Subject: Small six-axis arm for our machine-tending cells

Hello,

We build loading cells for small lathes and mills and need our own six-axis industrial arm, because bought ones take half the price of a cell. We expect to use 300 a year.

The arm must handle 6 kg, gripper included, with the load's centre up to 50 mm from the tool flange in any direction. Reach is 750 mm from the base axis to the wrist centre. To serve two machines and a tray it should swing at least 145° each way at the base and roll the forearm 135° each way. We need 130°/s at the base, 500°/s at the tool flange, and repeatability of ±0.1 mm.

It stands on a pedestal with a top plate 320 mm square; the cable connections may overhang behind. Our hoist limits it to 100 kg. Grippers fit ISO 9409-1-40-4-M6. Our cabinet, which stands apart, has the drives and the controller, and supplies 220 V and about 1 kW. The arm must not drop when power is cut, and must still know its position after a two-week shutdown.

There is coolant mist and fine swarf around it, so we ask for IP54.

We can pay 5,500 euros for the arm without its cabinet. It will be made by a machine shop that works with a local sand foundry. There is no money for permanent moulds or dies, and two fitters must assemble six arms a week with ordinary hand tools and a hoist.

Please send us a design that we can discuss with the shop.

Regards,
Purchasing, cell building

---

**What the load asks of each joint**

The worst pose is the arm stretched out level. I estimate the links with their drives at 8.2 kg (upper arm), 9.2 (elbow), 4.9 (forearm) and 2.4 (wrist).

| Joint | Need | Drive, rated / peak |
|---|---|---|
| J1 base | 11 kg m² to 148°/s in 0.2 s: about 140 N m | 120 / 360 N m |
| J2 shoulder | (6×0.82 + 2.4×0.67 + 4.9×0.57 + 9.2×0.35 + 8.2×0.15)×9.81 = 135 N m | 167 / 412 |
| J3 elbow | (6×0.53 + 2.4×0.38 + 4.9×0.28 + 9.2×0.05)×9.81 = 58 N m | 63 / 137 |
| J4, J5 wrist | 6×9.81×0.158 plus the wrist: 10 N m | 18 / 50 and 18 / 43 |
| J6 flange | 6×9.81×0.05 = 2.9 N m | 5.4 / 18 |

J3 has the least to spare, so mass beyond the elbow governs much of what follows.

**Layout**

1. **Link lengths.** J2 stands 85 mm ahead of J1. The upper arm is 290 mm, and the wrist centre lies 350 forward of J3 and 135 above it, which is 375 in a straight line. 85 + 290 + 375 = 750 mm.

2. **A one-sided upper arm.** A fork round the shoulder would need a second cheek and bearing, and would cover the end through which J2's motor goes in. The J2 reducer's own bearings carry the arm instead. Beside the harness window the arm sees roughly 9 MPa at J2's peak (412 N m × 60 mm / 2.8×10⁶ mm⁴), and even three times that at the window's edge is below the 50 MPa or so that A356 bears in fatigue, so strength does not set its 7 mm walls.

3. **J6's motor in the wrist.** Shafts and bevel gears from the elbow would save 0.64 kg there, but they would fill the hollow J4 that the leads need, and ask for fitted gear pairs. The motor costs J3 0.64×9.81×0.375 = 2.4 N m, which its 58 N m already include. It lies in line with its reducer, and reaches across J5's axis.

4. **Iron below, aluminium above.** The base is grey iron, which is cheap and stiff. The turret is ductile iron, because its lug takes the blow at J1's stop. The 100 kg limit allows both. The links beyond J2 are A356. Iron weighs 2.7 times as much, and each kilogram added to the forearm costs J3 2.7 N m of the 5 it has spare.

**Six drives from four sizes of motor**

5. **J1: 400 W, off the axis.** A motor on the axis would block the harness. A 27:89 gear pair and a hollow 36.57:1 cycloidal reducer give 120.5:1 and leave a tube of 30 mm bore.

6. **J2 and J3: motors on the axis.** J2 has 750 W and a 121:1 cycloidal reducer: 2.39 × 121 = 289 N m, so the reducer sets the rating. J3 has 400 W and an 80:1 strain-wave unit.

7. **J4: a belt to a hollow shaft.** The four wrist leads pass along the axis, so the motor lies 68.2 mm below. An 18:29 belt drive and a 50:1 strain-wave unit make 80.6:1. At the rated 18 N m, with an estimated 0.33 N m of drag, the motor gives (18/50 + 0.33) × 18/29 = 0.43 N m. The 100 W motor has 0.32; the 150 W one in the same frame has 0.48.

8. **J5: a belt inside the forearm.** A 95 mm motor behind the reducer would reach about 150 mm from the middle plane. With the motor 140 mm back, the raised cover ends at 88. A 6806 bearing carries the fork's other side.

9. **J6: 100 W and 50:1.** At 560°/s the motor turns at 4,667 rpm, above its rated 3,000 but below its 5,000 limit.

**Leads that survive the twisting**

10. The harness rises through J1, passes J2 and J3 in two outside loops of 25 mm conduit, and enters the elbow. J2 and J3 have motors on their axes, so there is no way through them.

11. Twist is spread over length: 165° over 470 mm at J1 is 351°/m, and 150° over 440 mm at J4 is 341°/m. The leads are rated for 360°/m. J6's leads coil round J5 like a clock spring, so they bend and do not twist.

12. Each wrist lead parts at its own coupling, so the forearm comes off without rewiring. Both glands of the upper arm sit on one removable plate, and the fitters lay in a harness made up on the bench.

**Stopping an overrun**

13. J2 and J3 have steel dogs that meet polyurethane strips 3° past the range. J2's strip is 10.8 cm³ and takes 43 J at 4 J/cm³, against about 35 J at full speed. That leaves out the drive: still pushing at its peak, it would load the strip to 26 MPa, above the 22 it is rated for. J2's strip therefore needs a larger section, and all three stops must be worked out with that push and their strips sized to suit. J4 has a hardened pin and two smaller strips. J1's cast lug meets an M12 screw at ±172°.

**Making it, 300 a year**

- *Links and covers:* sand cast, then milled. No dies are needed; the shapes have about 1° of draft and mostly 2.5 mm of stock on machined faces. One pattern serves both forearm covers.
- *Gear case, output plate, adapters, collar, J4 shaft, sleeves, cable tube, trunnion, tool flange:* turned, and drilled where screws pass.
- *Stop dogs:* milled from flat bar.
- *J1 gears:* 42CrMo4, hobbed, hardened at the teeth and ground in the bore.
- *Pulleys:* turned, with milled teeth.
- *Lids, connector plate, bearing plate, motor slides, gaskets:* cut by laser; the bearing plate's seat is then machined.
- *Belt guard and shaft guard:* printed in PA12, since their ducts and clips would otherwise need a mould.
- *Bought:* servo motors with brakes and absolute encoders, reducers, belts, bearings, seals, buffers, couplings, sockets, conduit, cell and screws.

**Assembly and service**

1. Build J1's reducer, output plate, turret, gear case and motor as one unit, and lower it into the base.
2. Fit J2's adapter, reducer and dog, then the upper arm, which rests on a trestle.
3. Add the elbow with its J3 drive.
4. Build the forearm and wrist on the bench with J4's reducer, collar and shaft, and bolt them to the elbow.
5. Clip the elbow's leads to the shaft guard, then fit the bearing plate and J4's motor, and tension the belt.
6. Lay in the rest of the harness. Then fit J2's motor, because the turret's cable clamp is reached through the shoulder.
7. Close the connector plate and covers, and zero each axis on its marks.

The rear cap opens J4's belt. The encoder cell is changed from outside.

**Check against the brief**

- *6 kg, centre 50 mm off:* not shown yet. Held still, J3 uses 58 of 63 N m, only 8% to spare on estimated masses. Quick cycles at full stretch take more, so they are to be tested, and the first links weighed; if they are too heavy, they must be lightened or J3 needs a larger reducer.
- *Reach 750 mm:* met.
- *Swing and roll:* met, ±165° and ±150°.
- *Speed:* base met, 148°/s. The flange is geared for 560°/s; its torque at that speed is to be tested.
- *±0.1 mm:* to be tested.
- *100 kg:* met at the design mass of 85 kg; adding up the links gives nearer 89.
- *Pedestal:* met. The foot is 280 mm square, and the connector box overhangs behind.
- *Tool flange:* met, with four M6 on a 40 mm circle, a 25 mm recess and a 6 mm dowel hole.
- *220 V, 1 kW:* the voltage is met. The motors add up to 1.9 kW, so average power in a real cycle is to be tested.
- *No drop:* missed until the belts are shown to be strong enough. All six motors have spring-applied brakes, whose holding is to be tested, but those of J4 and J5 act through belts, so a broken belt would free that joint. Both belts must therefore be checked, with a safety factor, against the peak pull of motor and brake, and renewed at a set interval; a wider belt would need wider pulleys.
- *Two-week shutdown:* met. 2.4 Ah / 0.3 mA = 8,000 h.
- *IP54:* to be tested. The felt ring at J1 is the likely weak point; if it leaks, a lip seal must take its place.
- *No moulds or dies:* met; the castings need only patterns and core boxes.
- *Two fitters, six arms a week:* to be tested. The pressed bearings and sleeves are drawn in with a threaded rod, washers and a spanner. The tightest, J1's seal sleeve, grips by 0.04 mm and needs an estimated 5 kN, or 0.2 × 5,000 N × 0.012 m = 12 N m on an M12 nut.
- *5,500 euros:* not costed, so not shown; drives, castings and machining must first be quoted. Sand castings, shared motor frames, a shared cover pattern and the absence of bevel gears serve it.

Weak spots, which stay open:

- A full-speed run into J1's stop would stress a lug of grey iron to an estimated 175 MPa, and could snap it. The turret is therefore cast in ductile iron EN-GJS-400-15, which yields at about 250 MPa and bends where grey iron snaps. It is stiffer, 169 GPa against about 100, which raises the stress by √1.69 = 1.3 at most, to 228 MPa. That is within a tenth of yield, on an estimate, so the lug may not hold. It must be worked out together with the M12 screw and its grey-iron boss, and a buffer added if any of them fails. The turret must be inspected after such a run. This iron costs more, and your foundry must be asked whether it pours it.
- The strips of J2, J3 and J4 are renewed after such a run. J4's takes 0.9 cm³ × 4 = 3.6 J against about 4, so it falls short and must grow to more than 1 cm³, even before the drive's push is counted.
- J5 has no hard stop and relies on the controller. At -240° the bare flange clears the fork's floor by only 4 mm, so a gripper shortens that travel. Can your controller hold a safe limit for each gripper? If not, J5 needs a hard stop.
- The outside conduits can snag, so their sweep must be checked against your machines.

The model that follows doesn't yet have the larger strips of J2 and J4, or any change that the belt check and the other open points may bring. Please don't release the arm for production until all that is settled and your foundry has agreed to pour the turret's iron.

design.py (build123d, millimetres) builds the pieces and their assembly, and ends with product, the parts list, where each made piece names the folder of its shop programs. Its other words: bodies: what moves as one, the first standing still; joins: how the copies of a body hold; joints: a tree, each at 0 in the pose drawn; couples: gears, screws, belts and cables; cables: drawn only; order: each copy with the way it comes from, and how far; show: about six seconds of the product at work; stands: false if it is held, hung or bolted down; mounted: what a wall, door or bench holds; yearly: how many are made in a year; spec: the ratings, loads, sizes and flows of such a product; drives: what moves each axis; tools: tool points with their payload. Part 1 of 5:

FILE: design.py
"""It faces -y, upper arm upright, forearm level, flange down."""

import functools
import math
from typing import NamedTuple

from build123d import *


# ---------------------------------------------------------------- axes
SHOULDER_OFFSET, SHOULDER_HEIGHT = 85, 355
UPPER_ARM, ELBOW_OFFSET, FOREARM, WRIST = 290, 135, 350, 108
SHOULDER = Vector(0, -SHOULDER_OFFSET, SHOULDER_HEIGHT)
ELBOW = SHOULDER + Vector(0, 0, UPPER_ARM)
ROLL = ELBOW + Vector(0, 0, ELBOW_OFFSET)
PITCH = ROLL + Vector(0, -FOREARM, 0)
UPRIGHT, ACROSS, ALONG = Plane.XY, Plane.YZ, Plane.ZX  # stations along a joint count on these planes' normals: z, x and y
FROM_FRONT = Plane.XZ  # sketches (x, z); stations count in -y
RANGES = {"J1": (-165, 165), "J2": (-70, 135), "J3": (-85, 85), "J4": (-150, 150), "J5": (-240, 30), "J6": (-360, 360)}

# ---------------------------------------------------------------- shop standards
DRAFT, STOCK, SPOT_FACE = 1, 2.5, 1.5  # castings: degrees, machining stock, and the stock under a screw's head
FIT, WIDE_FIT, LEAD = 0.04, 0.12, 0.5  # play of a pilot, and of one too wide for the boring head; lead-in chamfer
BREAK = 0.4  # cut edges that a hand meets are broken so much on the mill, or the piece is tumbled; the break is not drawn
SLIP, RAMP = 0.02, 20  # play of a sliding bearing ring or a close pilot; degrees of a lead-in that a seal passes
PRESS, TIGHT, RUBBER_GRIP = 0.08, 0.02, 0.2  # grip of a press fit, of a bearing or dowel, and of a rubber-cased seal
RUNNING = 0.2  # between the parts of a bought unit
GASKET, SEAM, FELT = 1, 0.8, 2.5  # a gasket as cut, and as squeezed; the dust ring as cut
CORD, GROOVE_DEEP, GROOVE_WIDE, GROOVE_SLACK = 2, 1.5, 2.65, 0.6  # O-rings
SCREW_PITCH = {2: 0.4, 3: 0.5, 4: 0.7, 5: 0.8, 6: 1, 8: 1.25, 10: 1.5, 12: 1.75, 18: 1}
TAP_DRILL = {2: 1.6, 3: 2.5, 4: 3.3, 5: 4.2, 6: 5, 8: 6.8, 10: 8.5, 12: 10.2}
CLEARANCE = {3: 3.4, 4: 4.5, 5: 5.5, 6: 6.6, 8: 9, 10: 11}
COUNTERBORE = {3: 6, 4: 8, 5: 10, 6: 11, 8: 14, 10: 18}
HEAD = {2: (3.8, 1.5), 3: (5.5, 2.5), 4: (7, 3), 5: (8.5, 4), 6: (10, 5), 8: (13, 6), 10: (16, 8), 12: (18, 10)}  # ISO 4762: across, key
DRILL_POINT, JIG_POINT = 140, 118  # on mill and lathe, and on the drill press
DOWEL, DOWEL_LONG, SMALL_DOWEL, SMALL_DOWEL_LONG = 5, 12, 4, 8
DOWEL_TRAVEL, DOWEL_SLOT_DEEP = 1, 6.5  # the slots that clock the outputs of J1 and J2
MARK, MARK_DEEP = 4, 1
PORT, PORT_DEEP, PORT_ACCESS, GREASE_WAY = 8, 10, 12, 4  # a grease port's thread, the hole that leads to its plug, and its passage
PORT_SPOT_FACE, PORT_SPOT_DEEP = 16, 7  # where that hole starts on the rounded edge of the turret's ring
OVERRUN, TRACK, TRACK_DEEP, BUFFER = 3, 14, 24, 10  # the stops of J2 and J3 are met so many degrees past the range
DOG_WIDE, DOG_THICK, DOG_SEAT, DOG_DOWEL, DOG_DOWEL_LONG = 12, 31, 25, 6, 20
PRINTED_WALL, PRINTED_PLAY = 2.5, 0.3
WASHER, END_CAP, END_CAP_LONG = 0.8, 20, 4  # ISO 7089 M4; the cap that shuts the grease in J3

# ---------------------------------------------------------------- base
FOOT, FOOT_CORNER, FOOT_THICK = 280, 45, 16
FOOT_HOLE, FOOT_HOLE_NEAR, FOOT_HOLE_FAR = 11, 95, 125
BARREL, BASE_TOP = 252, 208
BOX_WIDE, BOX_BOTTOM, BOX_BACK = 164, 26, 190
STOP_AT, STOP_BOSS, STOP_BOSS_UNDER = 139, 26, 179  # close to the ring, so that it meets the lug at its root
BASE_ROOM, BASE_MOUTH, LEDGE_BORE, LEDGE_UNDER, LEDGE_TOP = 226, 232, 188, 134, 152
BOX_ROOM_WIDE, BOX_ROOM_FRONT, BOX_FLOOR, BOX_ROOF = 134, 128, 38, 194
PASSAGE_WIDE, PASSAGE_TOP = 110, 122
SUMP, SUMP_DEEP, SUMP_CIRCLE, LID = 252, 6, 239, 2  # recess for the bottom cover, and a lid's thickness
PANEL_WIDE, PANEL_HIGH, PANEL_THICK, PANEL_SCREW_X, PANEL_SCREW_Z = 156, 180, 3, 73, 84
PANEL_MIDDLE = (BOX_BOTTOM + BASE_TOP) / 2
PANEL_INSIDE = BOX_BACK + SEAM
SOCKET_Z, SOCKET_DEEP = 72, 22
BOARD_WIDE, BOARD_HIGH, BOARD_THICK, BOARD_Z, BOARD_MARGIN, STANDOFF, STANDOFF_SHANK = 120, 56, 1.6, 162, 5, 12, 4.2
HOLDER, HOLDER_Z, HOLDER_SCREWS, HOLDER_DEEP, HOLDER_MOUTH, HOLDER_THREAD = 22, 119, 33, 45, 10, 18
EARTH_X, EARTH_STUD_Z, EARTH_SCREW_Z = -56, 119, 140

# ---------------------------------------------------------------- J1, stations in z; all inside the base and the turret
J1_MOTOR_FACE, J1_FLOOR, J1_SEAT, J1_OUTPUT = 128, 143, 170, 217
J1_FLANGE, J1_PILOT, J1_CARRIER, J1_SHAFT = 181, 150, 118, 45  # size 27C hollow cycloidal reducer
J1_CASE_CIRCLE, J1_OUTPUT_CIRCLE, J1_GEAR_CIRCLE, LEDGE_CIRCLE = 168, 96, 57, 206
J1_BEARING, J1_BEARING_AT, J1_BEARING_WIDE, J1_SEAL, J1_SEAL_WIDE = 58, 135, 7, 55, 5  # 6809, and a lip seal under it
MODULE, PINION_TEETH, GEAR_TEETH, BACKLASH, GEAR_AT, GEAR_WIDE = 1, 27, 89, 0.06, 144, 12
J1_CENTRES = MODULE * (PINION_TEETH + GEAR_TEETH) / 2
PINION_HUB, PINION_AT, PINION_TOP, PINION_HOLE = 24, 133, 158, 31
PLATE, PLATE_UNDER, PLATE_HAT, PLATE_TOP = 228, 196, 154, 229
TUBE, TUBE_BORE, TUBE_END, TUBE_FLANGE, TUBE_CIRCLE = 36, 30, 124, 64, 54
J1_INPUT_END, J1_INPUT_TOP, J1_SEAL_RAMP, J1_ORING_RAMP = 126, 185, 1.7, 1.1
J1_SLEEVE, J1_SLEEVE_END, J1_SLEEVE_TOP, J1_INNER_SEAL, J1_CARRIER_BORE, J1_OUTPUT_ORING = 42, 176, 227, 52, 57, 70  # they shut the grease off from the tube
J1_INLET, J1_OUTLET, J1_OUTLET_Z, J1_OUTLET_CIRCLE = 145, 90, 223, 52  # degrees round J1: grease goes in at the gears and out above the reducer
CLAMP_AT, CLAMP_REACH, CLAMP_BORE, CLAMP_WIDE, CLAMP_STUD = (-48, 0), 35, 32, 16, 8  # one clamp under the gear case and one on the output plate hold the harness on both sides of J1
TURRET_CLAMP_AT, TURRET_CLAMP_HEADING = (32, 37), 119
CLAMP_Z = J1_MOTOR_FACE - CLAMP_REACH

# ---------------------------------------------------------------- turret
RING, RING_UNDER, RING_TOP, RING_CIRCLE = 256, 210, 226, 214
LUG_WIDE, LUG_REACH, LUG_ROOT, RING_EDGE, SKIRT, HOOD_BLEND = 20, 160, 10, 4, 14, 6
NECK, NECK_TOP, NECK_SLOPE, NECK_CROWN, NECK_CHAMFER, NECK_BLEND_RADIUS, NECK_WALL = 170, 405, 28, 300, 16, 6, 10
HOOD_WIDE, HOOD_BACK, HOOD_TOP, HOOD_CHAMFER, HOOD_CORNER, HOOD_FLOOR = 80, 123, 306, 14, 10, 238
SHOULDER_BARREL, SHOULDER_LEFT, SHOULDER_RIGHT, SHOULDER_END = 157, -94, 97, 128
SHOULDER_ROOM, SHOULDER_COVER_CIRCLE = 130, 142
HOOD_GLAND = (97, 264)  # y, z

# ---------------------------------------------------------------- J2, stations in x; size 20E cycloidal reducer
J2_OUTPUT, J2_FLANGE_FRONT, J2_BACK, J2_MOTOR_FACE, J2_WEB = -130, -108, -65, -51, -36
J2_FLANGE, J2_PILOT, J2_CARRIER, J2_WINDOW, J2_SLEEVE, J2_SEAL = 145, 120, 105, 88, 30, 42
J2_CASE_CIRCLE, J2_OUTPUT_CIRCLE, J2_ADAPTER_CIRCLE, J2_ORING = 133, 66, 102, 72
J2_ADAPTER_FRONT = J2_BACK + 0.2  # the reducer seats on its flange alone
J2_SPIGOT, J2_SPIGOT_END, J2_ADAPTER_PLAY = 66, -68, 0.5  # the adapter centres on the reducer, and is free in the turret
J2_SEAL_WIDE, J2_SEAL_RAMP, J2_OUTPUT_ORING = 7, 1.35, 24
J2_INLET, J2_INLET_X, J2_INLET_CIRCLE = 247.5, -58.5, 54  # grease goes in under the barrel, and out through the middle of the arm's hub

# ---------------------------------------------------------------- upper arm, about J2
ARM_INNER, ARM_OUTER, ARM_WAIST, ARM_FLAT, ARM_BEVEL = -112, -199, 113, 60, 38
ARM_LOW_END, ARM_LOW_KNEE, ARM_HIGH_KNEE, ARM_HIGH_END = -166, 45, 240, -150  # the outer face falls away to both ends
LOW_HUB, HIGH_HUB, JOINT_GAP = 155, 124, 1.5
ARM_WALL, HUB_WALL = 7, 14
CAP, CAP_RECESS, CAP_CIRCLE, CAP_OPENING, CAP_RIM, LOW_CAP, HIGH_CAP = 108, 110, 99, 88, 8, -161, -150
ARM_GLAND_X, ARM_GLANDS, GLAND_TILT = -146, (120, 220), 20
HARNESS_PLATE_WIDE, HARNESS_PLATE_LONG, HARNESS_PLATE_THICK, HARNESS_PAD, HARNESS_WINDOW = 54, 148, 3, 1, 26  # carries both glands
ARM_EARTHS, EARTH_BOSS = (140, 200), 16  # z of the earth screws behind that plate

# ---------------------------------------------------------------- J3, stations in x; size 25 strain-wave unit
J3_OUTPUT, J3_FLANGE_FRONT, J3_BACK, J3_MOTOR_FACE, J3_RING_END = -118, -86, -76, -58, -50
J3_FLANGE, J3_BODY, J3_HUB, J3_SPIGOT, J3_PILOT = 107, 86, 63, 67, 84
J3_CASE_CIRCLE, J3_OUTPUT_CIRCLE, J3_ORING = 96, 42, 76

# ---------------------------------------------------------------- elbow housing, about J3
ELBOW_BARREL, ELBOW_LEFT, ELBOW_RIGHT, ELBOW_END = 125, -70, 78, 98
ELBOW_ROOM, ELBOW_COVER_CIRCLE = 104, 112
HOUSING, HOUSING_CHAMFER, HOUSING_FRONT, HOUSING_BACK, HOUSING_WALL = 124, 20, -126, 76, 6
DROP_WIDE, DROP_BOTTOM, DROP_FRONT_HIGH, DROP_FRONT_LOW = 84, 17, 47, 59
PEDESTAL_WIDE, PEDESTAL_FRONT, PEDESTAL_KNEE, PEDESTAL_CHIN = 80, -93, 31, (-47, -39)
REAR_CAP_END, REAR_CAP_BEVEL, BUMP, BUMP_END = 90, 10, 82, 106
REAR_CAP_SPOTS = [(z, side * x) for z, x in ((182, 47), (92, 54), (25, 35)) for side in (1, -1)]
ELBOW_GLAND = (-40, 157)  # y, z
COLLAR, COLLAR_FRONT, J4_MARK = 116, -146, 125

# ---------------------------------------------------------------- J4, stations in y from J3; size 20 hollow strain-wave unit
J4_OUTPUT, J4_FLANGE_BACK, J4_BACK, J4_WALL, J4_WEB, J4_STUB = -157, -139, -123, -115, -112, -92
J4_FLANGE, J4_BODY, J4_HOLLOW, J4_BORE, COLLAR_PILOT = 90, 70, 30, 21.5, 76
J4_OUTPUT_CIRCLE, J4_CASE_CIRCLE, COLLAR_CIRCLE = 82, 59, 104
J4_LEDGE, J4_MOTOR_FACE, J4_CENTRES = 20, 32, 68.2  # belt 255-5M
J4_JOURNAL, J4_BEARING, J4_BEARING_WIDE, FLOAT = 30, 47, 9, 0.5  # 6906; the reducer alone sets the shaft lengthwise
J4_HUB, KEY, KEY_LONG, KEY_RELIEF = 40, 4, 8, 5
J4_STOP_CIRCLE, J4_TRACK, J4_TRACK_DEEP, J4_TRACK_CORNER, J4_LAND, J4_OVERRUN = 103, 9, 9, 2.6, 122, 2  # a pin in the collar runs in a track in the forearm, whose ends stand back to back at the land
STOP_PIN, STOP_PIN_LONG, STOP_PIN_HELD = 8, 24, 15
LEDGE_INSIDE, LEDGE_SCREW_X, LEDGE_SCREW_Z = 42, 48, 12
SLEEVE, SLEEVE_BORE, SLEEVE_SPIGOT, SLEEVE_END, SLEEVE_BUSH = 20, 17, 19, 62, 6  # a motor's plug passes its bore beside the other leads
GUARD, GUARD_BORE, GUARD_FOOT, GUARD_FOOT_BORE, GUARD_SPIGOT, GUARD_CIRCLE, GUARD_EAR, GUARD_EAR_THICK = 40, 36, 47, 42.5, 5, 60, 10, 4  # the fixed tube round the shaft
COMB, COMB_AT, COMB_THICK, COMB_SPAN, COMB_GRIP, COMB_MOUTH = 74, -64, 5, (-70, 40), 0.1, 0.8  # its clips; a clip's mouth is so much of its lead
BELT_GUARD, BELT_GUARD_SMALL, BELT_GUARD_SKIRT, BELT_GUARD_ROOF = 60, 46, 43, 61
BELT_GUARD_SCREW, BELT_GUARD_PEG, PEG, BELL, BELL_THROAT = (11, 35.5), (-2, 35.5), 4, 8, 16.4  # the bell mouth's radius, and its bore
GROMMET_LONG, GROMMET_WALL = 8, 1.5
CONNECTOR, CONNECTOR_CIRCLE, CONNECTOR_FRONT, CONNECTOR_BACK, CONNECTOR_MOUTH = 15, 88, -30, 50, 9  # in-line M12 couplings, one for each of the wrist's leads
CONNECTOR_ANGLES = {("J5", 0): 13, ("J6", 0): 39, ("J5", 1): -39, ("J6", 1): -13}  # power (0) and encoder (1)

# ---------------------------------------------------------------- belt drives, HTD 5M
PULLEY_TEETH, DRIVE_TEETH, HOLLOW_TEETH = 24, 18, 29  # both pulleys of J5; J4's on its motor, and on its shaft
BELT_PITCH, BELT_WIDE, BELT_BACK, BELT_CORD = 5, 9, 1.7, 0.57
TOOTH_ROOT, TOOTH_DEEP, TOOTH_FLARE, TOOTH_TIP = 1.6, 2.2, 6, 0.5  # a gap's root radius, depth and flank angle, and the radius of its tips
PULLEY_FACE, PULLEY_RIM, RIM_THICK, RIM_SEAT, DRIVE_RIM, DRIVE_RIM_SEAT = 10, 42, 1.5, 30, 33, 21
PULLEY_HUB, PULLEY_HUB_LONG, BELT_FROM_MOTOR = 20, 7, 13
SLIDE_LONG, SLIDE_WIDE, SLIDE_THICK, SLIDE_SCREW_U, SLIDE_SCREW_V, SLIDE_TRAVEL, SLIDE_SLOT = 56, 61, 5, 18, 25.5, 4, 5
HOOK_HOLE, HOOK_AT = 4, 23.5
MOTOR_WINDOW = (46, 43)

# ---------------------------------------------------------------- forearm, about J5
CHEEK, CHEEK_BLEND, FOREARM_HIGH, FOREARM_SIDE, FOREARM_BACK = 106, 20, 89, 69, 192
FORK_GAP, FORK_DEEP, FORK_CORNER, FORK_STOCK = 79, 110, 11, 2  # the gap and the drum that turns in it are both milled
NECK_FLANGE, NECK_BLEND = COLLAR, 140
FOREARM_END = FOREARM + COLLAR_FRONT - 1
SIDE_RIM, POCKET_FLOOR, FOREARM_WALL, CHAMBER_BACK = 11.5, 48, 6, 183
COVER_THICK, COVER_RISE, COVER_WALL, COVER_BOSS, COVER_CHANNEL, CHANNEL_END, CHANNEL_RAMP = 8, 10, 4, 78, 56, 143, 17
COVER_SPOTS = [(-47.5, 0), *((y, side * 38.75) for y in (85, 185.5) for side in (1, -1))]
J5_CENTRES = 140  # belt 400-5M
CLIP_AT, CLIP_HIGH, CLIP_FOOT = (94, 14), 13, 2

# ---------------------------------------------------------------- J5, stations in x; size 20 flat strain-wave unit
J5_WALL, J5_OUTPUT, J5_FRONT, J5_FLANGE_BACK = 25, 30, 33, 56
J5_FLANGE, J5_BODY, J5_CUP, J5_HUB, J5_CASE_CIRCLE, J5_OUTPUT_CIRCLE = 82, 70, 51, 38, 76, 27
J5_BEARING, J5_JOURNAL, J5_BEARING_AT, J5_BEARING_WIDE = 42, 30, -31, 7  # 6806; the reducer alone sets the wrist sideways
TRUNNION_PILOT, TRUNNION_FLANGE, TRUNNION_THICK, TRUNNION_CIRCLE, TRUNNION_BORE = 44, 64, 4, 54, 25
J5_SLEEVE_BORE, J5_SLEEVE_END, J5_SLEEVE_SEAT, J5_SLEEVE_FOOT, J5_PASSAGE = 20, -50, 39, -28, 36

# ---------------------------------------------------------------- wrist, about J5
DRUM, DRUM_WIDE = 104, 76
WRIST_WIDE, WRIST_DEEP, WRIST_CORNER, WRIST_FACE, WRIST_TAIL, WRIST_WALL = 73, 84, 16, -68, 60, 7
J6_FLANGE, J6_FLANGE_FRONT, NOSE, NOSE_END, J6_CASE_CIRCLE, NOSE_CIRCLE = 68, -76, 52, -96, 61, 47
J6_MOTOR_FACE, J6_BACK, J6_OUTPUT, J6_PILOT, J6_SPIGOT, J6_OUTPUT_CIRCLE, J6_CENTRE = -57, -71, -95, 54, 38, 18, 11  # size 14 unit
J6_ORING = 44
TOOL_FLANGE, TOOL_THICK, TOOL_CIRCLE, TOOL_RECESS, TOOL_RECESS_DEEP, TOOL_DOWEL = 50, 11, 40, 25, 6, 6  # ISO 9409-1-40-4-M6
TOOL_HUB, TOOL_SPIGOT_LONG, TOOL_ORING, TOOL_CORD, TOOL_GROOVE_WIDE, TOOL_GROOVE_DEEP = 33, 5, 8.5, 1.5, 2, 1.2  # its spigot plugs the reducer's bore
HATCH, HATCH_FLOOR, HATCH_UNDER, LID_WIDE, LID_LONG, LID_CORNER, LID_SCREWS = 46, 55.5, 49, 55, 67, 8.5, (21.5, 27.5)  # a sunk lid over the plugs of J6

# ---------------------------------------------------------------- conduit
CONDUIT, GLAND_BORE, GLAND_BODY, GLAND_FLANGE, GLAND_SCREWS, GLAND_LONG, GLAND_BEND = 25, 21, 30, 5, 40, 28, 28
GLAND_WALL, GLAND_SEAL, GLAND_SEAL_THICK, GLAND_SEAL_NECK, GLAND_RECESS = 13, 25, 4, 4, 3.2  # the wall is thick enough for blind threads
HEAVY_LEAD, LIGHT_LEAD, EARTH_WIRE, BUNDLE = 6, 4.5, 3.5, 13.6  # seven light leads and an earth wire lie on this circle round a heavy lead
QUAD = 2.4  # the lanes of the wrist's four leads


class Servo(NamedTuple):
    """A 220 V AC servo motor with brake and absolute encoder: flange at z = 0, shaft toward +z."""
    frame: float
    pilot: float
    circle: float
    screw: int
    screws: int
    flange: float
    shaft: float
    shaft_long: float
    key: float
    end_screw: int
    stator: float
    brake: float
    encoder: float

    @property
    def length(self):
        return self.stator + self.brake + self.encoder


SMALL = Servo(40, 30, 46, 4, 2, 5, 8, 25, 3, 3, 52, 26, 17)  # 100 W
LONG = SMALL._replace(stator=64)  # 150 W in the same frame
MEDIUM = Servo(60, 50, 70, 5, 4, 7, 14, 30, 5, 5, 68, 30, 21)  # 400 W
LARGE = Servo(80, 70, 90, 6, 4, 8, 19, 35, 6, 6, 84, 35, 22)  # 750 W
PILOT_LONG, PILOT_SEAT, PLUG_WIDE, PLUG_HIGH = 2.5, 3, 14, 12
SMALL_ORING, MEDIUM_ORING = 34, 54  # under the flange of a motor that faces grease


class Socket(NamedTuple):
    """MIL-DTL-5015, with its place across the connector plate."""
    x: float
    shell: float
    flange: float
    screws: float


POWER, SIGNAL = Socket(-32, 57.1, 63.5, 49.2), Socket(36, 44.4, 50.8, 39.7)  # shells 36 and 28


class Buffer(NamedTuple):
    """A strip of polyurethane, bent along a circle. It gives 40% at 22 MPa, and has then taken 4 J a cm3."""
    circle: float
    wide: float
    high: float
    long: float

    def degrees(self, length):
        return math.degrees(2 * length / self.circle)


class Stop(NamedTuple):
    """A dog on a dowel, under two of a reducer's screws: its buffers, its place and half its length in degrees, and how far the arm turns about it."""
    buffer: Buffer
    angle: float
    half: float
    turns: tuple

    def ends(self, behind=0.0):
        """Degrees round the arm's hub of the buffers' faces, or of places so far behind them."""
        reach = self.half + OVERRUN + self.buffer.degrees(behind)
        return self.angle - self.turns[1] - reach, self.angle - self.turns[0] + reach


# At full speed with 6 kg, links and rotor bring 35 J to J2's buffer of 10.8 cm3, 22 J to J3's of 8.4 and 4 J to J4's of 0.9.
# The drives' peak torques press on them with 26, 12 and 17 MPa. A buffer that has stopped a run at full speed is renewed.
J2_STOP, J3_STOP = Stop(Buffer(133, BUFFER, TRACK_DEEP, 45), 292.5, 25, RANGES["J2"]), Stop(Buffer(99, BUFFER, TRACK_DEEP, 35), 90, 40, RANGES["J3"])
J4_BUFFER = Buffer(J4_STOP_CIRCLE, 7, 8, 16)


# ================================================================ features
class Holes(NamedTuple):
    """Like holes at spots of a plane. They start at a station on its normal and run one way (1 or -1)."""
    plane: Plane
    spots: list
    at: float
    way: int
    d: float
    depth: float
    thread: int = 0
    tapped: float = 0
    sink: float = 0
    sunk: float = 0
    reamer: float = 0
    reamed: float = 0
    point: float = DRILL_POINT

    def places(self, down=0.0):
        """One for each hole, so far down it, with z pointing out."""
        return [Plane(self.plane.from_local_coords((u, v, self.at + self.way * down)), self.plane.x_dir, self.plane.z_dir * -self.way).location for u, v in self.spots]


def circle(d, count, first=0.0, about=(0, 0)):
    turns = [math.radians(first + 360 * k / count) for k in range(count)]
    return [(about[0] + d / 2 * math.cos(t), about[1] + d / 2 * math.sin(t)) for t in turns]


def corners(u, v, about=(0, 0)):
    return [(about[0] + a * u, about[1] + b * v) for a, b in ((1, 1), (-1, 1), (-1, -1), (1, -1))]


def tapped(plane, spots, at, way, size, depth):
    return Holes(plane, spots, at, way, TAP_DRILL[size], depth + 3 * SCREW_PITCH[size], size, depth)


def clear(plane, spots, at, way, size, through, sunk=0.0, sink=0.0):
    return Holes(plane, spots, at, way, CLEARANCE[size], through + 0.5, sink=(sink or COUNTERBORE[size]) if sunk else 0, sunk=sunk)


def reamed(plane, spots, at, way, d=DOWEL + TIGHT, depth=DOWEL_LONG / 2 + 0.5):
    return Holes(plane, spots, at, way, round(d - 0.2, 1) if d < 13 else round(d) - 0.5, depth + 1, reamer=d, reamed=depth)


def small_dowel(plane, spots, at, way, play=TIGHT):
    return reamed(plane, spots, at, way, SMALL_DOWEL + play, SMALL_DOWEL_LONG / 2 + 0.5)


def moved(plane, origin):
    return Plane(origin, plane.x_dir, plane.z_dir)


def radial(angle, axis=UPRIGHT):
    """A plane whose normal points away from an axis at that angle; its spots are (0, station)."""
    out = axis.x_dir.rotate(Axis((0, 0, 0), axis.z_dir), angle)
    return Plane(axis.origin, axis.z_dir.cross(out), out)


def zero_mark(axis, angle, station, d):
    return Holes(radial(angle, axis), [(0, station)], d / 2, -1, MARK, MARK_DEEP, point=JIG_POINT)


def port(plane, station, mouth, depth=PORT_DEEP + 3 * SCREW_PITCH[PORT]):
    """A grease port's thread; it takes a plug, or a nipple or drain pipe while the grease is changed."""
    return tapped(plane, [(0, station)], mouth, -1, PORT, PORT_DEEP + 2)._replace(depth=depth, point=JIG_POINT)


def outline(points):
    """A sketch through corners (u, v), or (u, v, radius) if rounded."""
    with BuildSketch() as sketch:
        Polygon(*[p[:2] for p in points], align=None)
        for u, v, radius in (p for p in points if len(p) > 2):
            fillet(sketch.vertices().sort_by_distance((u, v, 0))[0], radius)
    return sketch.sketch


def both_sides(half):
    """The corners of one half, and their mirror images in u."""
    return [*half, *((-p[0], *p[1:]) for p in reversed(half) if p[0])]


def oblong(wide, high, radius, at=(0, 0)):
    return outline([(*p, radius) if radius else p for p in corners(wide / 2, high / 2, at)])


def discs(d, spots=((0, 0),)):
    with BuildSketch() as sketch:
        with Locations(*spots):
            Circle(d / 2)
    return sketch.sketch


def dowel_slot(spot):
    """Points at the axis, so that the pilot alone centres the piece and the dowel only clocks it."""
    with BuildSketch() as sketch:
        with Locations(spot):
            SlotCenterToCenter(DOWEL_TRAVEL, DOWEL + TIGHT, rotation=math.degrees(math.atan2(spot[1], spot[0])))
    return sketch.sketch


def track(d, wide, start, end):
    """A slot with round ends along a circle, between two angles."""
    with BuildSketch() as sketch:
        with BuildLine() as middle:
            CenterArc((0, 0), d / 2, start, end - start)
        SlotArc(middle.edge(), wide)
    return sketch.sketch


def sector(d, wide, start, end):
    """The same with square ends."""
    with BuildSketch() as sketch:
        with BuildLine():
            inner, outer = (CenterArc((0, 0), (d + side * wide) / 2, start, end - start) for side in (-1, 1))
            Line(inner @ 0, outer @ 0)
            Line(inner @ 1, outer @ 1)
        make_face()
    return sketch.sketch


def pad(sketch, plane, start, end, taper=0.0, mode=Mode.ADD):
    """Extrudes a sketch between two stations."""
    extrude(plane.offset(start).from_local_coords(sketch), abs(end - start), dir=plane.z_dir * math.copysign(1, end - start), taper=taper, mode=mode)


def pocket(sketch, plane, start, end, taper=0.0):
    pad(sketch, plane, start, end, taper, Mode.SUBTRACT)


def spin(profile, plane=UPRIGHT, mode=Mode.ADD):
    """Revolves corners (radius, station) about the plane's normal."""
    side = Plane(plane.origin, plane.x_dir, -plane.y_dir)
    revolve(side.from_local_coords(outline(profile)), Axis(plane.origin, plane.z_dir), mode=mode)


def slant(length):
    return length * math.tan(math.radians(DRAFT))


def draft_between(pull, way, low, high, span=300):
    """Trims a casting to two faces across way, which stand at low and high on the parting and lean in from there."""
    lean = slant(span)
    plane = Plane((0, 0, 0), pull, Vector(pull).cross(Vector(way)))
    pad(outline(both_sides([(0, low), (span, low + lean), (span, high - lean), (0, high)])), plane, -2 * span, 2 * span, mode=Mode.INTERSECT)


class Turned(NamedTuple):
    """A round piece about z: its outside and its bore as (start, diameter, end, diameter, end, ...), rising."""
    outside: tuple
    inside: tuple = ()
    lead: float = LEAD
    ramp: tuple = ()  # (diameter, z, depth) of the corner that a seal passes

    def profile(self):
        """Corners (radius, z), up the outside and down the bore, with a chamfer on each outer corner."""
        def steps(row):
            return [(row[k] / 2, row[k + side]) for k in range(1, len(row), 2) for side in (-1, 1)]
        points = steps(self.outside) + steps(self.inside or (self.outside[0], 0, self.outside[-1]))[::-1]
        out = []
        for a, b, c in zip(points[-1:] + points, points, points[1:] + points[:1]):
            u, v = Vector(b) - Vector(a), Vector(c) - Vector(b)
            lead = min(self.lead, 0.4 * u.length, 0.4 * v.length) if b[0] and u.cross(v).Z > 0 else 0
            before, after = [self.ramp[2] / (math.tan(math.radians(RAMP)) if side.Y else 1) if self.ramp[:2] == (2 * b[0], b[1]) else lead for side in (u, v)]
            out += [tuple(Vector(b) - u.normalized() * before)[:2], tuple(Vector(b) + v.normalized() * after)[:2]] if before else [b]
        return out


class Seat(NamedTuple):
    """A bore from its mouth to its floor; one that fits has a lead-in."""
    d: float
    mouth: float
    floor: float
    fits: bool = False


def bore(plane, *seats):
    for d, mouth, floor, fits in seats:
        way, r = math.copysign(1, floor - mouth), d / 2
        rim = [(r, mouth + way * LEAD), (r + 2 * LEAD, mouth - way * LEAD), (0, mouth - way * LEAD)] if fits else [(r, mouth), (0, mouth)]
        spin([(0, floor), (r, floor), *rim], plane, Mode.SUBTRACT)


def groove(d, start, end, deep, plane=UPRIGHT):
    """A ring taken from the diameter d inward."""
    spin([(d / 2 - deep, start), (d / 2, start), (d / 2, end), (d / 2 - deep, end)], plane, Mode.SUBTRACT)


def drill(*sets):
    bits = []
    for h in sets:
        r, above = h.d / 2, 0.5 if h.sunk else 1.5
        steps = [(h.sink / 2, above), (h.sink / 2, -h.sunk), (r, -h.sunk)] if h.sunk else [(r, above)]
        for d, deep in ((h.thread, h.tapped), (h.reamer, h.reamed)):
            steps = [(d / 2, above), (d / 2, -deep), (r, -deep)] if d else steps
        with BuildPart() as bit:
            spin([(0, above), *steps, (r, -h.depth), (0, -h.depth - r / math.tan(math.radians(h.point / 2)))])
        bits += [place * bit.part.solid() for place in h.places()]
    add(bits, mode=Mode.SUBTRACT)


def round_piece(shape, *holes):
    with BuildPart() as part:
        spin(shape.profile())
        if holes:
            drill(*holes)
    return part.part


def keyway_top(shaft, key):
    return shaft / 2 + 0.4 * key + 0.3


def keyway(shaft, key, start, end):
    """DIN 6885, toward +x."""
    top = keyway_top(shaft, key)
    pocket(oblong(top, key, 0, (top / 2, 0)), UPRIGHT, start, end)


def fitted_key(shaft, key, start, end):
    """The key that a bought shaft comes with: DIN 6885, h9 wide, for a keyway of JS9."""
    pad(oblong(key, key - FIT, 0, (keyway_top(shaft, key) - 0.3 - key / 2, 0)), UPRIGHT, start, end)


def motor_spots(motor, about=(0, 0)):
    return circle(motor.circle, motor.screws, 45, about)


X, Y, Z = (1, 0, 0), (0, 1, 0), (0, 0, 1)


# ================================================================ base
FOOT_SPOTS = corners(FOOT_HOLE_NEAR, FOOT_HOLE_FAR) + corners(FOOT_HOLE_FAR, FOOT_HOLE_NEAR)
SUMP_SPOTS, LEDGE_SPOTS = circle(SUMP_CIRCLE, 6), circle(LEDGE_CIRCLE, 8, 22.5)
PANEL_SPOTS = [(PANEL_MIDDLE + row * PANEL_SCREW_Z, side * PANEL_SCREW_X) for row in (-1, 0, 1) for side in (1, -1)]
FOOT_HOLES = Holes(UPRIGHT, FOOT_SPOTS, FOOT_THICK, -1, FOOT_HOLE, FOOT_THICK + STOCK + 1)
LEDGE_HOLES = clear(UPRIGHT, LEDGE_SPOTS, LEDGE_UNDER - STOCK, 1, 8, LEDGE_TOP - LEDGE_UNDER + 2 * STOCK, STOCK, 15)
CLAMPING_HOLES = clear(UPRIGHT, circle(LEDGE_CIRCLE, 4), LEDGE_TOP + STOCK, -1, 8, LEDGE_TOP - LEDGE_UNDER + 2 * STOCK)
SUMP_THREADS = tapped(UPRIGHT, SUMP_SPOTS, SUMP_DEEP, 1, 4, 9)
PANEL_THREADS = tapped(ALONG, PANEL_SPOTS, BOX_BACK, -1, 5, 10)
STOP_THREAD = tapped(UPRIGHT, [(0, STOP_AT)], BASE_TOP, -1, 12, 19)
EARTH_THREAD = tapped(ALONG, [(EARTH_SCREW_Z, EARTH_X)], BOX_ROOM_FRONT, -1, 5, 10.5)
BASE_SEATS = Seat(BASE_MOUTH, BASE_TOP, LEDGE_TOP, True), Seat(LEDGE_BORE, LEDGE_TOP, LEDGE_UNDER - STOCK - 1, True)
SUMP_SEAT = Seat(SUMP, 0, SUMP_DEEP, True)
LEDGE_DOWEL = circle(LEDGE_CIRCLE, 1, 45)
LEDGE_DOWEL_HOLE = reamed(UPRIGHT, LEDGE_DOWEL, LEDGE_TOP, -1)
J1_INLET_ACCESS = Holes(radial(J1_INLET), [(0, J1_FLOOR)], BARREL / 2, -1, PORT_ACCESS, (BARREL - LEDGE_BORE) / 2 + 1)
BASE_MARK = zero_mark(UPRIGHT, 180, BASE_TOP - 5, BARREL - 2 * slant(BASE_TOP - FOOT_THICK - 5))


@functools.cache
def base_outside():
    """As cast, drawn upward."""
    top, r = BASE_TOP + STOCK, BARREL / 2
    with BuildPart() as part:
        pad(oblong(FOOT, FOOT, FOOT_CORNER), UPRIGHT, -STOCK, FOOT_THICK, 2 * DRAFT)
        fillet(part.edges().group_by(Axis.Z)[-1], 3)
        spin([(0, 0), (r + 9, 0), (r + 9, FOOT_THICK), (r, FOOT_THICK, 8), (r - slant(top - FOOT_THICK), top), (0, top)])
        reach = BOX_BACK + STOCK + slant(top - BOX_BOTTOM)
        pad(oblong(BOX_WIDE, reach, 0, (0, reach / 2)), UPRIGHT, BOX_BOTTOM, top, DRAFT)
        fillet([e for e in part.edges() if e.length > 150 and 80 < e.center().Y < 110 and BOX_BOTTOM + 20 < e.center().Z < BASE_TOP - 20 and abs(e.center().X) > 60], 8)
    return part.part


@functools.cache
def base_room():
    r, bore_r, low, high = BASE_ROOM / 2, LEDGE_BORE / 2 - STOCK, LEDGE_UNDER - STOCK, LEDGE_TOP + STOCK
    with BuildPart() as part:
        spin([(0, -STOCK), (r, -STOCK), (r, low, 2), (bore_r, low), (bore_r, high), (r, high, 2), (r, BASE_TOP + STOCK), (0, BASE_TOP + STOCK)])
        pad(oblong(BOX_ROOF - BOX_FLOOR, BOX_ROOM_WIDE, 8, ((BOX_ROOF + BOX_FLOOR) / 2, 0)), ALONG, BOX_ROOM_FRONT, BOX_BACK + 20)
        pad(oblong(PASSAGE_TOP - BOX_FLOOR - 2, PASSAGE_WIDE, 10, ((PASSAGE_TOP + BOX_FLOOR + 2) / 2, 0)), ALONG, 0, BOX_ROOM_FRONT + 1)
        pocket(oblong(STOP_BOSS, STOP_BOSS + 8, STOP_BOSS / 2 - 1, (0, STOP_AT - 4)), UPRIGHT, STOP_BOSS_UNDER, BOX_ROOF + 1)
    return part.part


def make_base():
    with BuildPart() as part:
        add(base_outside())
        add(base_room(), mode=Mode.SUBTRACT)
        pad(oblong(2 * FOOT, 2 * BOX_BACK, 0), UPRIGHT, 0, BASE_TOP, mode=Mode.INTERSECT)
        bore(UPRIGHT, *BASE_SEATS, SUMP_SEAT)
        drill(FOOT_HOLES, LEDGE_HOLES, CLAMPING_HOLES, SUMP_THREADS, PANEL_THREADS, STOP_THREAD, EARTH_THREAD, LEDGE_DOWEL_HOLE, J1_INLET_ACCESS, BASE_MARK)
    return part.part


# ================================================================ turret
J2_AXIS = moved(ACROSS, SHOULDER)
RING_SPOTS, RING_DOWEL = circle(RING_CIRCLE, 12, J1_OUTLET)[1:], circle(RING_CIRCLE, 1, 15)  # under the hood, the way to the grease outlet takes a screw's place
J2_CASE_SPOTS, J2_ADAPTER_SPOTS, SHOULDER_COVER_SPOTS = circle(J2_CASE_CIRCLE, 16, 11.25), circle(J2_ADAPTER_CIRCLE, 4), circle(SHOULDER_COVER_CIRCLE, 4)
RING_THREADS = tapped(UPRIGHT, RING_SPOTS, RING_UNDER, 1, 8, 19)
RING_DOWEL_HOLE = reamed(UPRIGHT, RING_DOWEL, RING_UNDER, 1)
J2_CASE_THREADS = tapped(J2_AXIS, J2_CASE_SPOTS, SHOULDER_LEFT, 1, 6, 13)
J2_ADAPTER_HOLES = clear(J2_AXIS, J2_ADAPTER_SPOTS, J2_WEB, -1, 6, J2_WEB - J2_MOTOR_FACE, SPOT_FACE)
SHOULDER_COVER_THREADS = tapped(J2_AXIS, SHOULDER_COVER_SPOTS, SHOULDER_RIGHT, -1, 4, 11)
RING_SEAT, J2_SEAT = Seat(PLATE_HAT, RING_UNDER, PLATE_TOP + 2, True), Seat(J2_PILOT, SHOULDER_LEFT, J2_MOTOR_FACE, True)
J1_OUTLET_ACCESS = Holes(radial(J1_OUTLET), [(0, J1_OUTLET_Z)], RING / 2, -1, PORT_ACCESS, (RING - PLATE_HAT) / 2 + 1, sink=PORT_SPOT_FACE, sunk=PORT_SPOT_DEEP)
J2_INLET_ACCESS = Holes(radial(J2_INLET, J2_AXIS), [(0, J2_INLET_X)], SHOULDER_BARREL / 2, -1, PORT_ACCESS, (SHOULDER_BARREL - J2_PILOT) / 2 + 0.5)
MARK_ANGLE, MARK_BACK = -45, 5  # J2 and J3 have theirs low at the back, so far from the joint's face
TURRET_MARKS = zero_mark(UPRIGHT, 180, RING_UNDER + 5, RING), zero_mark(J2_AXIS, MARK_ANGLE, SHOULDER_LEFT + MARK_BACK, SHOULDER_BARREL + 2 * slant(SHOULDER_LEFT))


def gland_holes(plane, spot, at, way, first):
    """The harness's way through a wall, and the threads for a gland's flange."""
    return Holes(plane, [spot], at, way, GLAND_BORE, GLAND_WALL + 1), tapped(plane, circle(GLAND_SCREWS, 2, first, spot), at, way, 4, 8.2)


HOOD_HOLES = gland_holes(ACROSS, HOOD_GLAND, -HOOD_WIDE / 2, 1, 90)


def neck(inset, wider=0):
    """The upright neck with its sloping, crowned top; inset gives the room inside it."""
    slope = math.radians(NECK_SLOPE)
    ridge = Plane((0, 0, NECK_TOP), X, (0, -math.cos(slope), math.sin(slope)))
    with BuildPart() as part:
        pad(discs(NECK + 2 * (wider - inset)).rotate(Axis.Z, -90), UPRIGHT, RING_UNDER + 5, NECK_TOP + NECK)
        pad(discs(2 * (NECK_CROWN - inset), [(0, -NECK_CROWN)]), ridge, -2 * NECK, 2 * NECK, mode=Mode.INTERSECT)
        chamfer(part.faces().sort_by(Axis.Z)[-1].edges(), NECK_CHAMFER - 0.6 * inset + wider)
        fillet(part.faces().sort_by(Axis.Z)[-1].edges(), NECK_CHAMFER - inset)
    return part.part


def hood(inset, floor):
    """The cable hood behind the neck, with round corners and a bevel all round its top."""
    top, cut, radius = HOOD_TOP - inset, HOOD_CHAMFER - 0.6 * inset, HOOD_CORNER - inset / 2

    def plan(z, less):
        side, back = HOOD_WIDE / 2 - inset - less, HOOD_BACK - inset - less
        return UPRIGHT.offset(z).from_local_coords(outline(both_sides([(side, 20), (side, back - 2 * slant(side), radius), (0, back)])))
    with BuildPart() as part:
        loft([plan(floor, 0), plan(top - cut, 0), plan(top + 1, cut + 1)], ruled=True)
        draft_between(X, Z, floor, top)
    return part.part


def barrel(d, left, right):
    """The profile of a joint's barrel, drawn both ways from the middle, with stock on its ends."""
    left, right = left - STOCK, right + STOCK
    return [(0, left), (d / 2 - slant(-left), left), (d / 2, 0), (d / 2 - slant(right), right), (0, right)]


def ring_outline():
    """With the lug that meets the stop of J1."""
    with BuildSketch() as plan:
        add(discs(RING).rotate(Axis.Z, 90))
        add(oblong(LUG_WIDE, LUG_REACH, 0, (0, -LUG_REACH / 2)))
        add(discs(2 * LUG_REACH), mode=Mode.INTERSECT)
        fillet([v for v in plan.vertices() if -RING / 2 < v.Y < 0], LUG_ROOT)
        fillet([v for v in plan.vertices() if v.Y < 1 - LUG_REACH], RING_EDGE + 1)
    return plan.sketch


@functools.cache
def turret_ring():
    under = RING_UNDER - STOCK - slant(RING / 2)
    with BuildPart() as part:
        pad(ring_outline(), UPRIGHT, under - 1, RING_TOP + 1)
        draft_between(X, Z, under, RING_TOP)
        fillet([e for e in part.edges() if e.bounding_box().min.Z > RING_TOP - 4 and e.bounding_box().size.Y < RING + 1], RING_EDGE)
    return part.part


@functools.cache
def turret_outside():
    """As cast, parted on the robot's middle plane."""
    r, foot, side = NECK / 2, RING_TOP - 2, HOOD_WIDE / 2
    with BuildPart() as skirt:
        pad(outline(both_sides([(side + HOOD_BLEND + 2, foot - 1), (side + HOOD_BLEND + 2, foot), (side + 0.1, foot + 1.5, HOOD_BLEND), (side - 0.5, foot + 10)])), FROM_FRONT, 0, HOOD_CORNER + 2 - HOOD_BACK)
        spin([(0, foot - 1), (RING / 2 - RING_EDGE + 1, foot - 1), (RING / 2 - RING_EDGE - 1, foot + 10), (0, foot + 10)], mode=Mode.INTERSECT)
    with BuildPart() as part:
        pad(discs(NECK).rotate(Axis.Z, 90), UPRIGHT, RING_UNDER + 5, NECK_TOP + NECK)
        spin(barrel(SHOULDER_BARREL - 0.4, SHOULDER_LEFT + 0.5, SHOULDER_RIGHT - 0.5), J2_AXIS)
        fillet(part.edges(Select.NEW), NECK_BLEND_RADIUS)
        add(neck(0, NECK_BLEND_RADIUS + 1), mode=Mode.INTERSECT)
        spin(barrel(SHOULDER_BARREL, SHOULDER_LEFT, SHOULDER_RIGHT), J2_AXIS)
        add(hood(0, RING_UNDER + 5))
        fillet([e for e in part.edges(Select.NEW) if e.center().Z > RING_TOP], HOOD_BLEND)
        add([turret_ring(), skirt.part])
        spin([(0, foot - 2), (r + SKIRT + 3, foot - 2), (r + SKIRT + 3, foot - 0.5), (r + 0.6, foot + 1, SKIRT), (r - 1, foot + SKIRT + 10), (0, foot + SKIRT + 10)])
    return part.part


@functools.cache
def turret_room():
    left, right = SHOULDER_LEFT - STOCK, SHOULDER_RIGHT + STOCK
    with BuildPart() as part:
        add(neck(NECK_WALL))
        pad(discs(NECK - 2 * NECK_WALL - 2), UPRIGHT, RING_UNDER - 10, RING_TOP)
        spin([(0, J2_WEB), (SHOULDER_ROOM / 2, J2_WEB, 4), (SHOULDER_ROOM / 2, right), (0, right)], J2_AXIS)
        pad(discs(SHOULDER_BARREL - 4), J2_AXIS, left, J2_WEB - 1, mode=Mode.SUBTRACT)
        pad(oblong(J2_WINDOW, J2_WINDOW, 10), J2_AXIS, J2_MOTOR_FACE - 2 * STOCK, J2_WEB + 1)
        pad(discs(J2_PILOT - 2 * STOCK), J2_AXIS, left, J2_MOTOR_FACE - STOCK)
        add(hood(NECK_WALL, HOOD_FLOOR))
        pocket(oblong(48, 90, 0, HOOD_GLAND), ACROSS, -HOOD_WIDE / 2, GLAND_WALL - HOOD_WIDE / 2)
    return part.part


def make_turret():
    with BuildPart() as part:
        add(turret_outside())
        add(turret_room(), mode=Mode.SUBTRACT)
        pocket(discs(2 * LUG_REACH + 10), UPRIGHT, RING_UNDER, RING_UNDER - 10)
        pocket(discs(SHOULDER_BARREL + 2), J2_AXIS, SHOULDER_LEFT, SHOULDER_LEFT - 10)
        pocket(discs(SHOULDER_BARREL + 2), J2_AXIS, SHOULDER_RIGHT, SHOULDER_RIGHT + 10)
        bore(UPRIGHT, RING_SEAT)
        bore(J2_AXIS, J2_SEAT)
        drill(RING_THREADS, RING_DOWEL_HOLE, J2_CASE_THREADS, J2_ADAPTER_HOLES, SHOULDER_COVER_THREADS, *HOOD_HOLES, J1_OUTLET_ACCESS, J2_INLET_ACCESS, *TURRET_MARKS)
    return part.part


# ================================================================ the round covers of J2 and J3
class RoundCover(NamedTuple):
    d: float
    high: float
    circle: float
    wall: float = 5
    notch: float = 12
    flare: float = 25
    seat: float = 6
    floor: float = 7

    def holes(self):
        return clear(UPRIGHT, circle(self.circle, 4), self.floor, -1, 4, self.floor, self.floor - self.seat, 9)


SHOULDER_COVER = RoundCover(154, SHOULDER_END - SHOULDER_RIGHT - 1, SHOULDER_COVER_CIRCLE)
ELBOW_COVER = RoundCover(122, ELBOW_END - ELBOW_RIGHT - 1, ELBOW_COVER_CIRCLE, 4)

def round_cover_outside(cover):
    """As cast, with a flared notch for each screw."""
    r, top, flare = cover.d / 2, cover.high, math.radians(cover.flare)
    apex = cover.circle / 2 - cover.notch / 2 / math.sin(flare)
    notch = outline([(apex, 0, cover.notch / 2), *((r + 5, side * (r + 5 - apex) * math.tan(flare)) for side in (-1, 1))])
    with BuildPart() as part:
        spin([(0, -STOCK), (r, -STOCK), (r - slant(top), top - 8, 7), (r - 12, top, 12), (0, top)], Plane(Vector(), (1, 1, 0), Z))
        for angle in range(0, 360, 90):
            pocket(notch.rotate(Axis.Z, angle), UPRIGHT, cover.floor, top + 1, -5)
        fillet([e for e in part.edges() if e.geom_type not in (GeomType.CIRCLE, GeomType.LINE) and e.bounding_box().max.Z > cover.floor + 0.1], 2)
    return part.part


def round_cover_room(cover):
    inner, roof = cover.d / 2 - cover.wall - 1, cover.high - cover.wall
    with BuildPart() as part:
        spin([(0, -STOCK - 1), (inner, -STOCK - 1), (inner - 1, roof - 6, 4), (inner - 9, roof, 4), (0, roof)])
        pocket(discs(cover.notch + 2 * cover.wall + 4, circle(cover.circle, 4)), UPRIGHT, cover.high, -STOCK - 2)
    return part.part


def round_cover(cover):
    with BuildPart() as part:
        add(round_cover_outside(cover))
        add(round_cover_room(cover), mode=Mode.SUBTRACT)
        pocket(discs(cover.d + 2), UPRIGHT, 0, -2 * STOCK)
        drill(cover.holes())
    return part.part


def make_shoulder_cover():
    return round_cover(SHOULDER_COVER)


def make_elbow_cover():
    return round_cover(ELBOW_COVER)


# ================================================================ upper arm
ARM_J3 = moved(ACROSS, (0, 0, UPPER_ARM))
LOW_FACE, HIGH_FACE = SHOULDER_LEFT - JOINT_GAP, ELBOW_LEFT - JOINT_GAP
J2_OUTPUT_SPOTS, J3_OUTPUT_SPOTS, CAP_SPOTS = circle(J2_OUTPUT_CIRCLE, 6), circle(J3_OUTPUT_CIRCLE, 8, 22.5), circle(CAP_CIRCLE, 4, 45)
J2_DOWEL, J3_DOWEL = circle(J2_OUTPUT_CIRCLE + 16, 1, 90), circle(J3_OUTPUT_CIRCLE + 11, 1, 90)
J2_OUTPUT_HOLES = clear(ACROSS, J2_OUTPUT_SPOTS, J2_OUTPUT - HUB_WALL - SPOT_FACE, 1, 10, HUB_WALL + SPOT_FACE, SPOT_FACE)
J3_OUTPUT_HOLES = clear(ARM_J3, J3_OUTPUT_SPOTS, J3_OUTPUT - HUB_WALL - SPOT_FACE, 1, 8, HUB_WALL + SPOT_FACE, SPOT_FACE)
J3_CLAMPING_HOLES = clear(ARM_J3, circle(J3_HUB + 11, 2), J3_OUTPUT + 3, -1, 6, HUB_WALL + SPOT_FACE + 3)
ARM_CLAMPING_HOLES = clear(ACROSS, circle(J2_OUTPUT_CIRCLE, 2, 30), J2_OUTPUT, -1, 6, HUB_WALL + SPOT_FACE), J3_CLAMPING_HOLES
# J2's output face covers its two clamping holes; J3's open into the joint's gap, so they are tapped from behind the hub cap and plugged
ARM_PLUG_THREADS = tapped(ARM_J3, J3_CLAMPING_HOLES.spots, J3_OUTPUT_HOLES.at, 1, PORT, PORT_DEEP + 2)._replace(depth=J3_CLAMPING_HOLES.depth, point=JIG_POINT)
J3_DOWEL_HOLE = reamed(ARM_J3, J3_DOWEL, J3_OUTPUT, -1)
CAP_THREADS = tapped(ACROSS, CAP_SPOTS, LOW_CAP, 1, 4, CAP_RIM + 1.5), tapped(ARM_J3, CAP_SPOTS, HIGH_CAP, 1, 4, CAP_RIM + 1.5)
HARNESS_FACE, HARNESS_MIDDLE = ARM_WAIST / 2 + HARNESS_PAD, (sum(ARM_GLANDS) / 2, ARM_GLAND_X)
ARM_GLAND_SPOTS, HARNESS_PLATE_SPOTS = [(z, ARM_GLAND_X) for z in ARM_GLANDS], circle(GLAND_SCREWS, 2, 90, HARNESS_MIDDLE)
HARNESS_SPOTS = [p for spot, side in zip(ARM_GLAND_SPOTS, (1, -1)) for p in circle(GLAND_SCREWS, 2, 90 + side * GLAND_TILT, spot)] + HARNESS_PLATE_SPOTS
HARNESS_THREADS = tapped(ALONG, HARNESS_SPOTS, HARNESS_FACE, -1, 4, ARM_WALL + HARNESS_PAD + 1.5)
ARM_EARTH_THREADS = tapped(ALONG, [(z, ARM_GLAND_X) for z in ARM_EARTHS], EARTH_BOSS - ARM_WAIST / 2, -1, 5, 10.5)
J2_OUTLET = port(radial(180), 0, HUB_WALL + SPOT_FACE - J2_OUTPUT, HUB_WALL + SPOT_FACE + 0.5)
ARM_MARKS = zero_mark(ACROSS, MARK_ANGLE, LOW_FACE - MARK_BACK, LOW_HUB - 1), zero_mark(ARM_J3, MARK_ANGLE, HIGH_FACE - MARK_BACK, HIGH_HUB - 1)
LOW_SEATS = Seat(J2_FLANGE + 2.4, LOW_FACE, J2_FLANGE_FRONT - 8, True), Seat(J2_PILOT + 4, J2_FLANGE_FRONT - 8, J2_OUTPUT + 5), Seat(J2_CARRIER, J2_OUTPUT + 5, J2_OUTPUT, True)
HIGH_SEATS = Seat(J3_FLANGE + 7, HIGH_FACE, J3_FLANGE_FRONT - 8, True), Seat(J3_BODY + 4, J3_FLANGE_FRONT - 8, J3_OUTPUT + 3), Seat(J3_HUB, J3_OUTPUT + 3, J3_OUTPUT, True)
LOW_RECESS, HIGH_RECESS = Seat(CAP_RECESS, ARM_OUTER - 1, LOW_CAP), Seat(CAP_RECESS, ARM_OUTER - 1, HIGH_CAP)
HUB_HOLE, SCREW_BOSS = 22, 12  # cored


def harness_plate_outline():
    return oblong(HARNESS_PLATE_LONG, HARNESS_PLATE_WIDE, 10, HARNESS_MIDDLE)


def harness_window():
    with BuildSketch() as sketch:
        with Locations(HARNESS_MIDDLE):
            SlotCenterToCenter(ARM_GLANDS[1] - ARM_GLANDS[0], HARNESS_WINDOW)
    return sketch.sketch


def stop_track(stop):
    """Each end backs a buffer, which has room to bulge beside it."""
    return track(stop.buffer.circle, TRACK, *stop.ends(stop.buffer.long - math.sqrt(TRACK ** 2 - BUFFER ** 2) / 2))


def arm_back(inset):
    """Trims the arm to its bevelled outer face, which falls away to both ends."""
    outer, run = ARM_OUTER + inset, 90
    flat = ARM_FLAT / 2 - inset / 3
    rise = run * math.tan(math.radians(ARM_BEVEL))
    half = [(0, outer), (flat, outer + slant(flat), 25 - inset), (flat + run, outer + rise), (flat + run, 0)]
    pad(outline(both_sides(half)), Plane((0, 0, 0), Y, (0, 0, -1)), LOW_HUB, -UPPER_ARM - HIGH_HUB, mode=Mode.INTERSECT)
    for knee, end, end_x in ((ARM_LOW_KNEE, -LOW_HUB / 2, ARM_LOW_END), (ARM_HIGH_KNEE, UPPER_ARM + HIGH_HUB / 2, ARM_HIGH_END)):
        way = Vector(end_x - ARM_OUTER, 0, end - knee).normalized()
        face = Plane((outer, 0, knee), Y, way * math.copysign(1, knee - end))
        pocket(outline(both_sides([(0, 0), (2 * run, slant(2 * run)), (2 * run, -run), (0, -run)])), face, -UPPER_ARM, UPPER_ARM)


@functools.cache
def arm_outside():
    """As cast, parted through both joint axes."""
    with BuildSketch() as side:
        add(outline(both_sides([(70, 15), (ARM_WAIST / 2, 85, 200), (ARM_WAIST / 2, UPPER_ARM)])))
        add(discs(LOW_HUB).rotate(Axis.Z, -90))
        add(discs(HIGH_HUB).rotate(Axis.Z, 90).translate((0, UPPER_ARM)))
        fillet([v for v in side.vertices() if 20 < v.Y < 60 or UPPER_ARM - 40 < v.Y < UPPER_ARM - 10], 60)
    with BuildPart() as part:
        pad(side.sketch, ACROSS, ARM_INNER + 1, ARM_OUTER - 1)
        draft_between(Y, X, ARM_OUTER - 10, ARM_INNER)
        fillet([e for e in part.edges() if e.bounding_box().min.X > ARM_INNER - 3 and abs(e.center().Y) > 1], 5)
        arm_back(0)
        for axis, d, face in ((ACROSS, LOW_HUB, LOW_FACE), (ARM_J3, HIGH_HUB, HIGH_FACE)):
            with BuildPart(mode=Mode.PRIVATE) as hub:
                pad(discs(d - 1), axis, ARM_INNER - 10, face + 2 * STOCK)
                draft_between(Y, X, ARM_OUTER, face + STOCK + slant(d / 2))
            add(hub.part)
        fillet([e for e in part.edges().filter_by(GeomType.ELLIPSE) if abs(e.center().X - ARM_INNER) < 1.5 and abs(e.center().Y) < 45 and 30 < e.center().Z < UPPER_ARM - 20], 8)
        pad(harness_plate_outline(), ALONG, HARNESS_FACE + 2, ARM_WAIST / 2 - 1, -10)
    return part.part
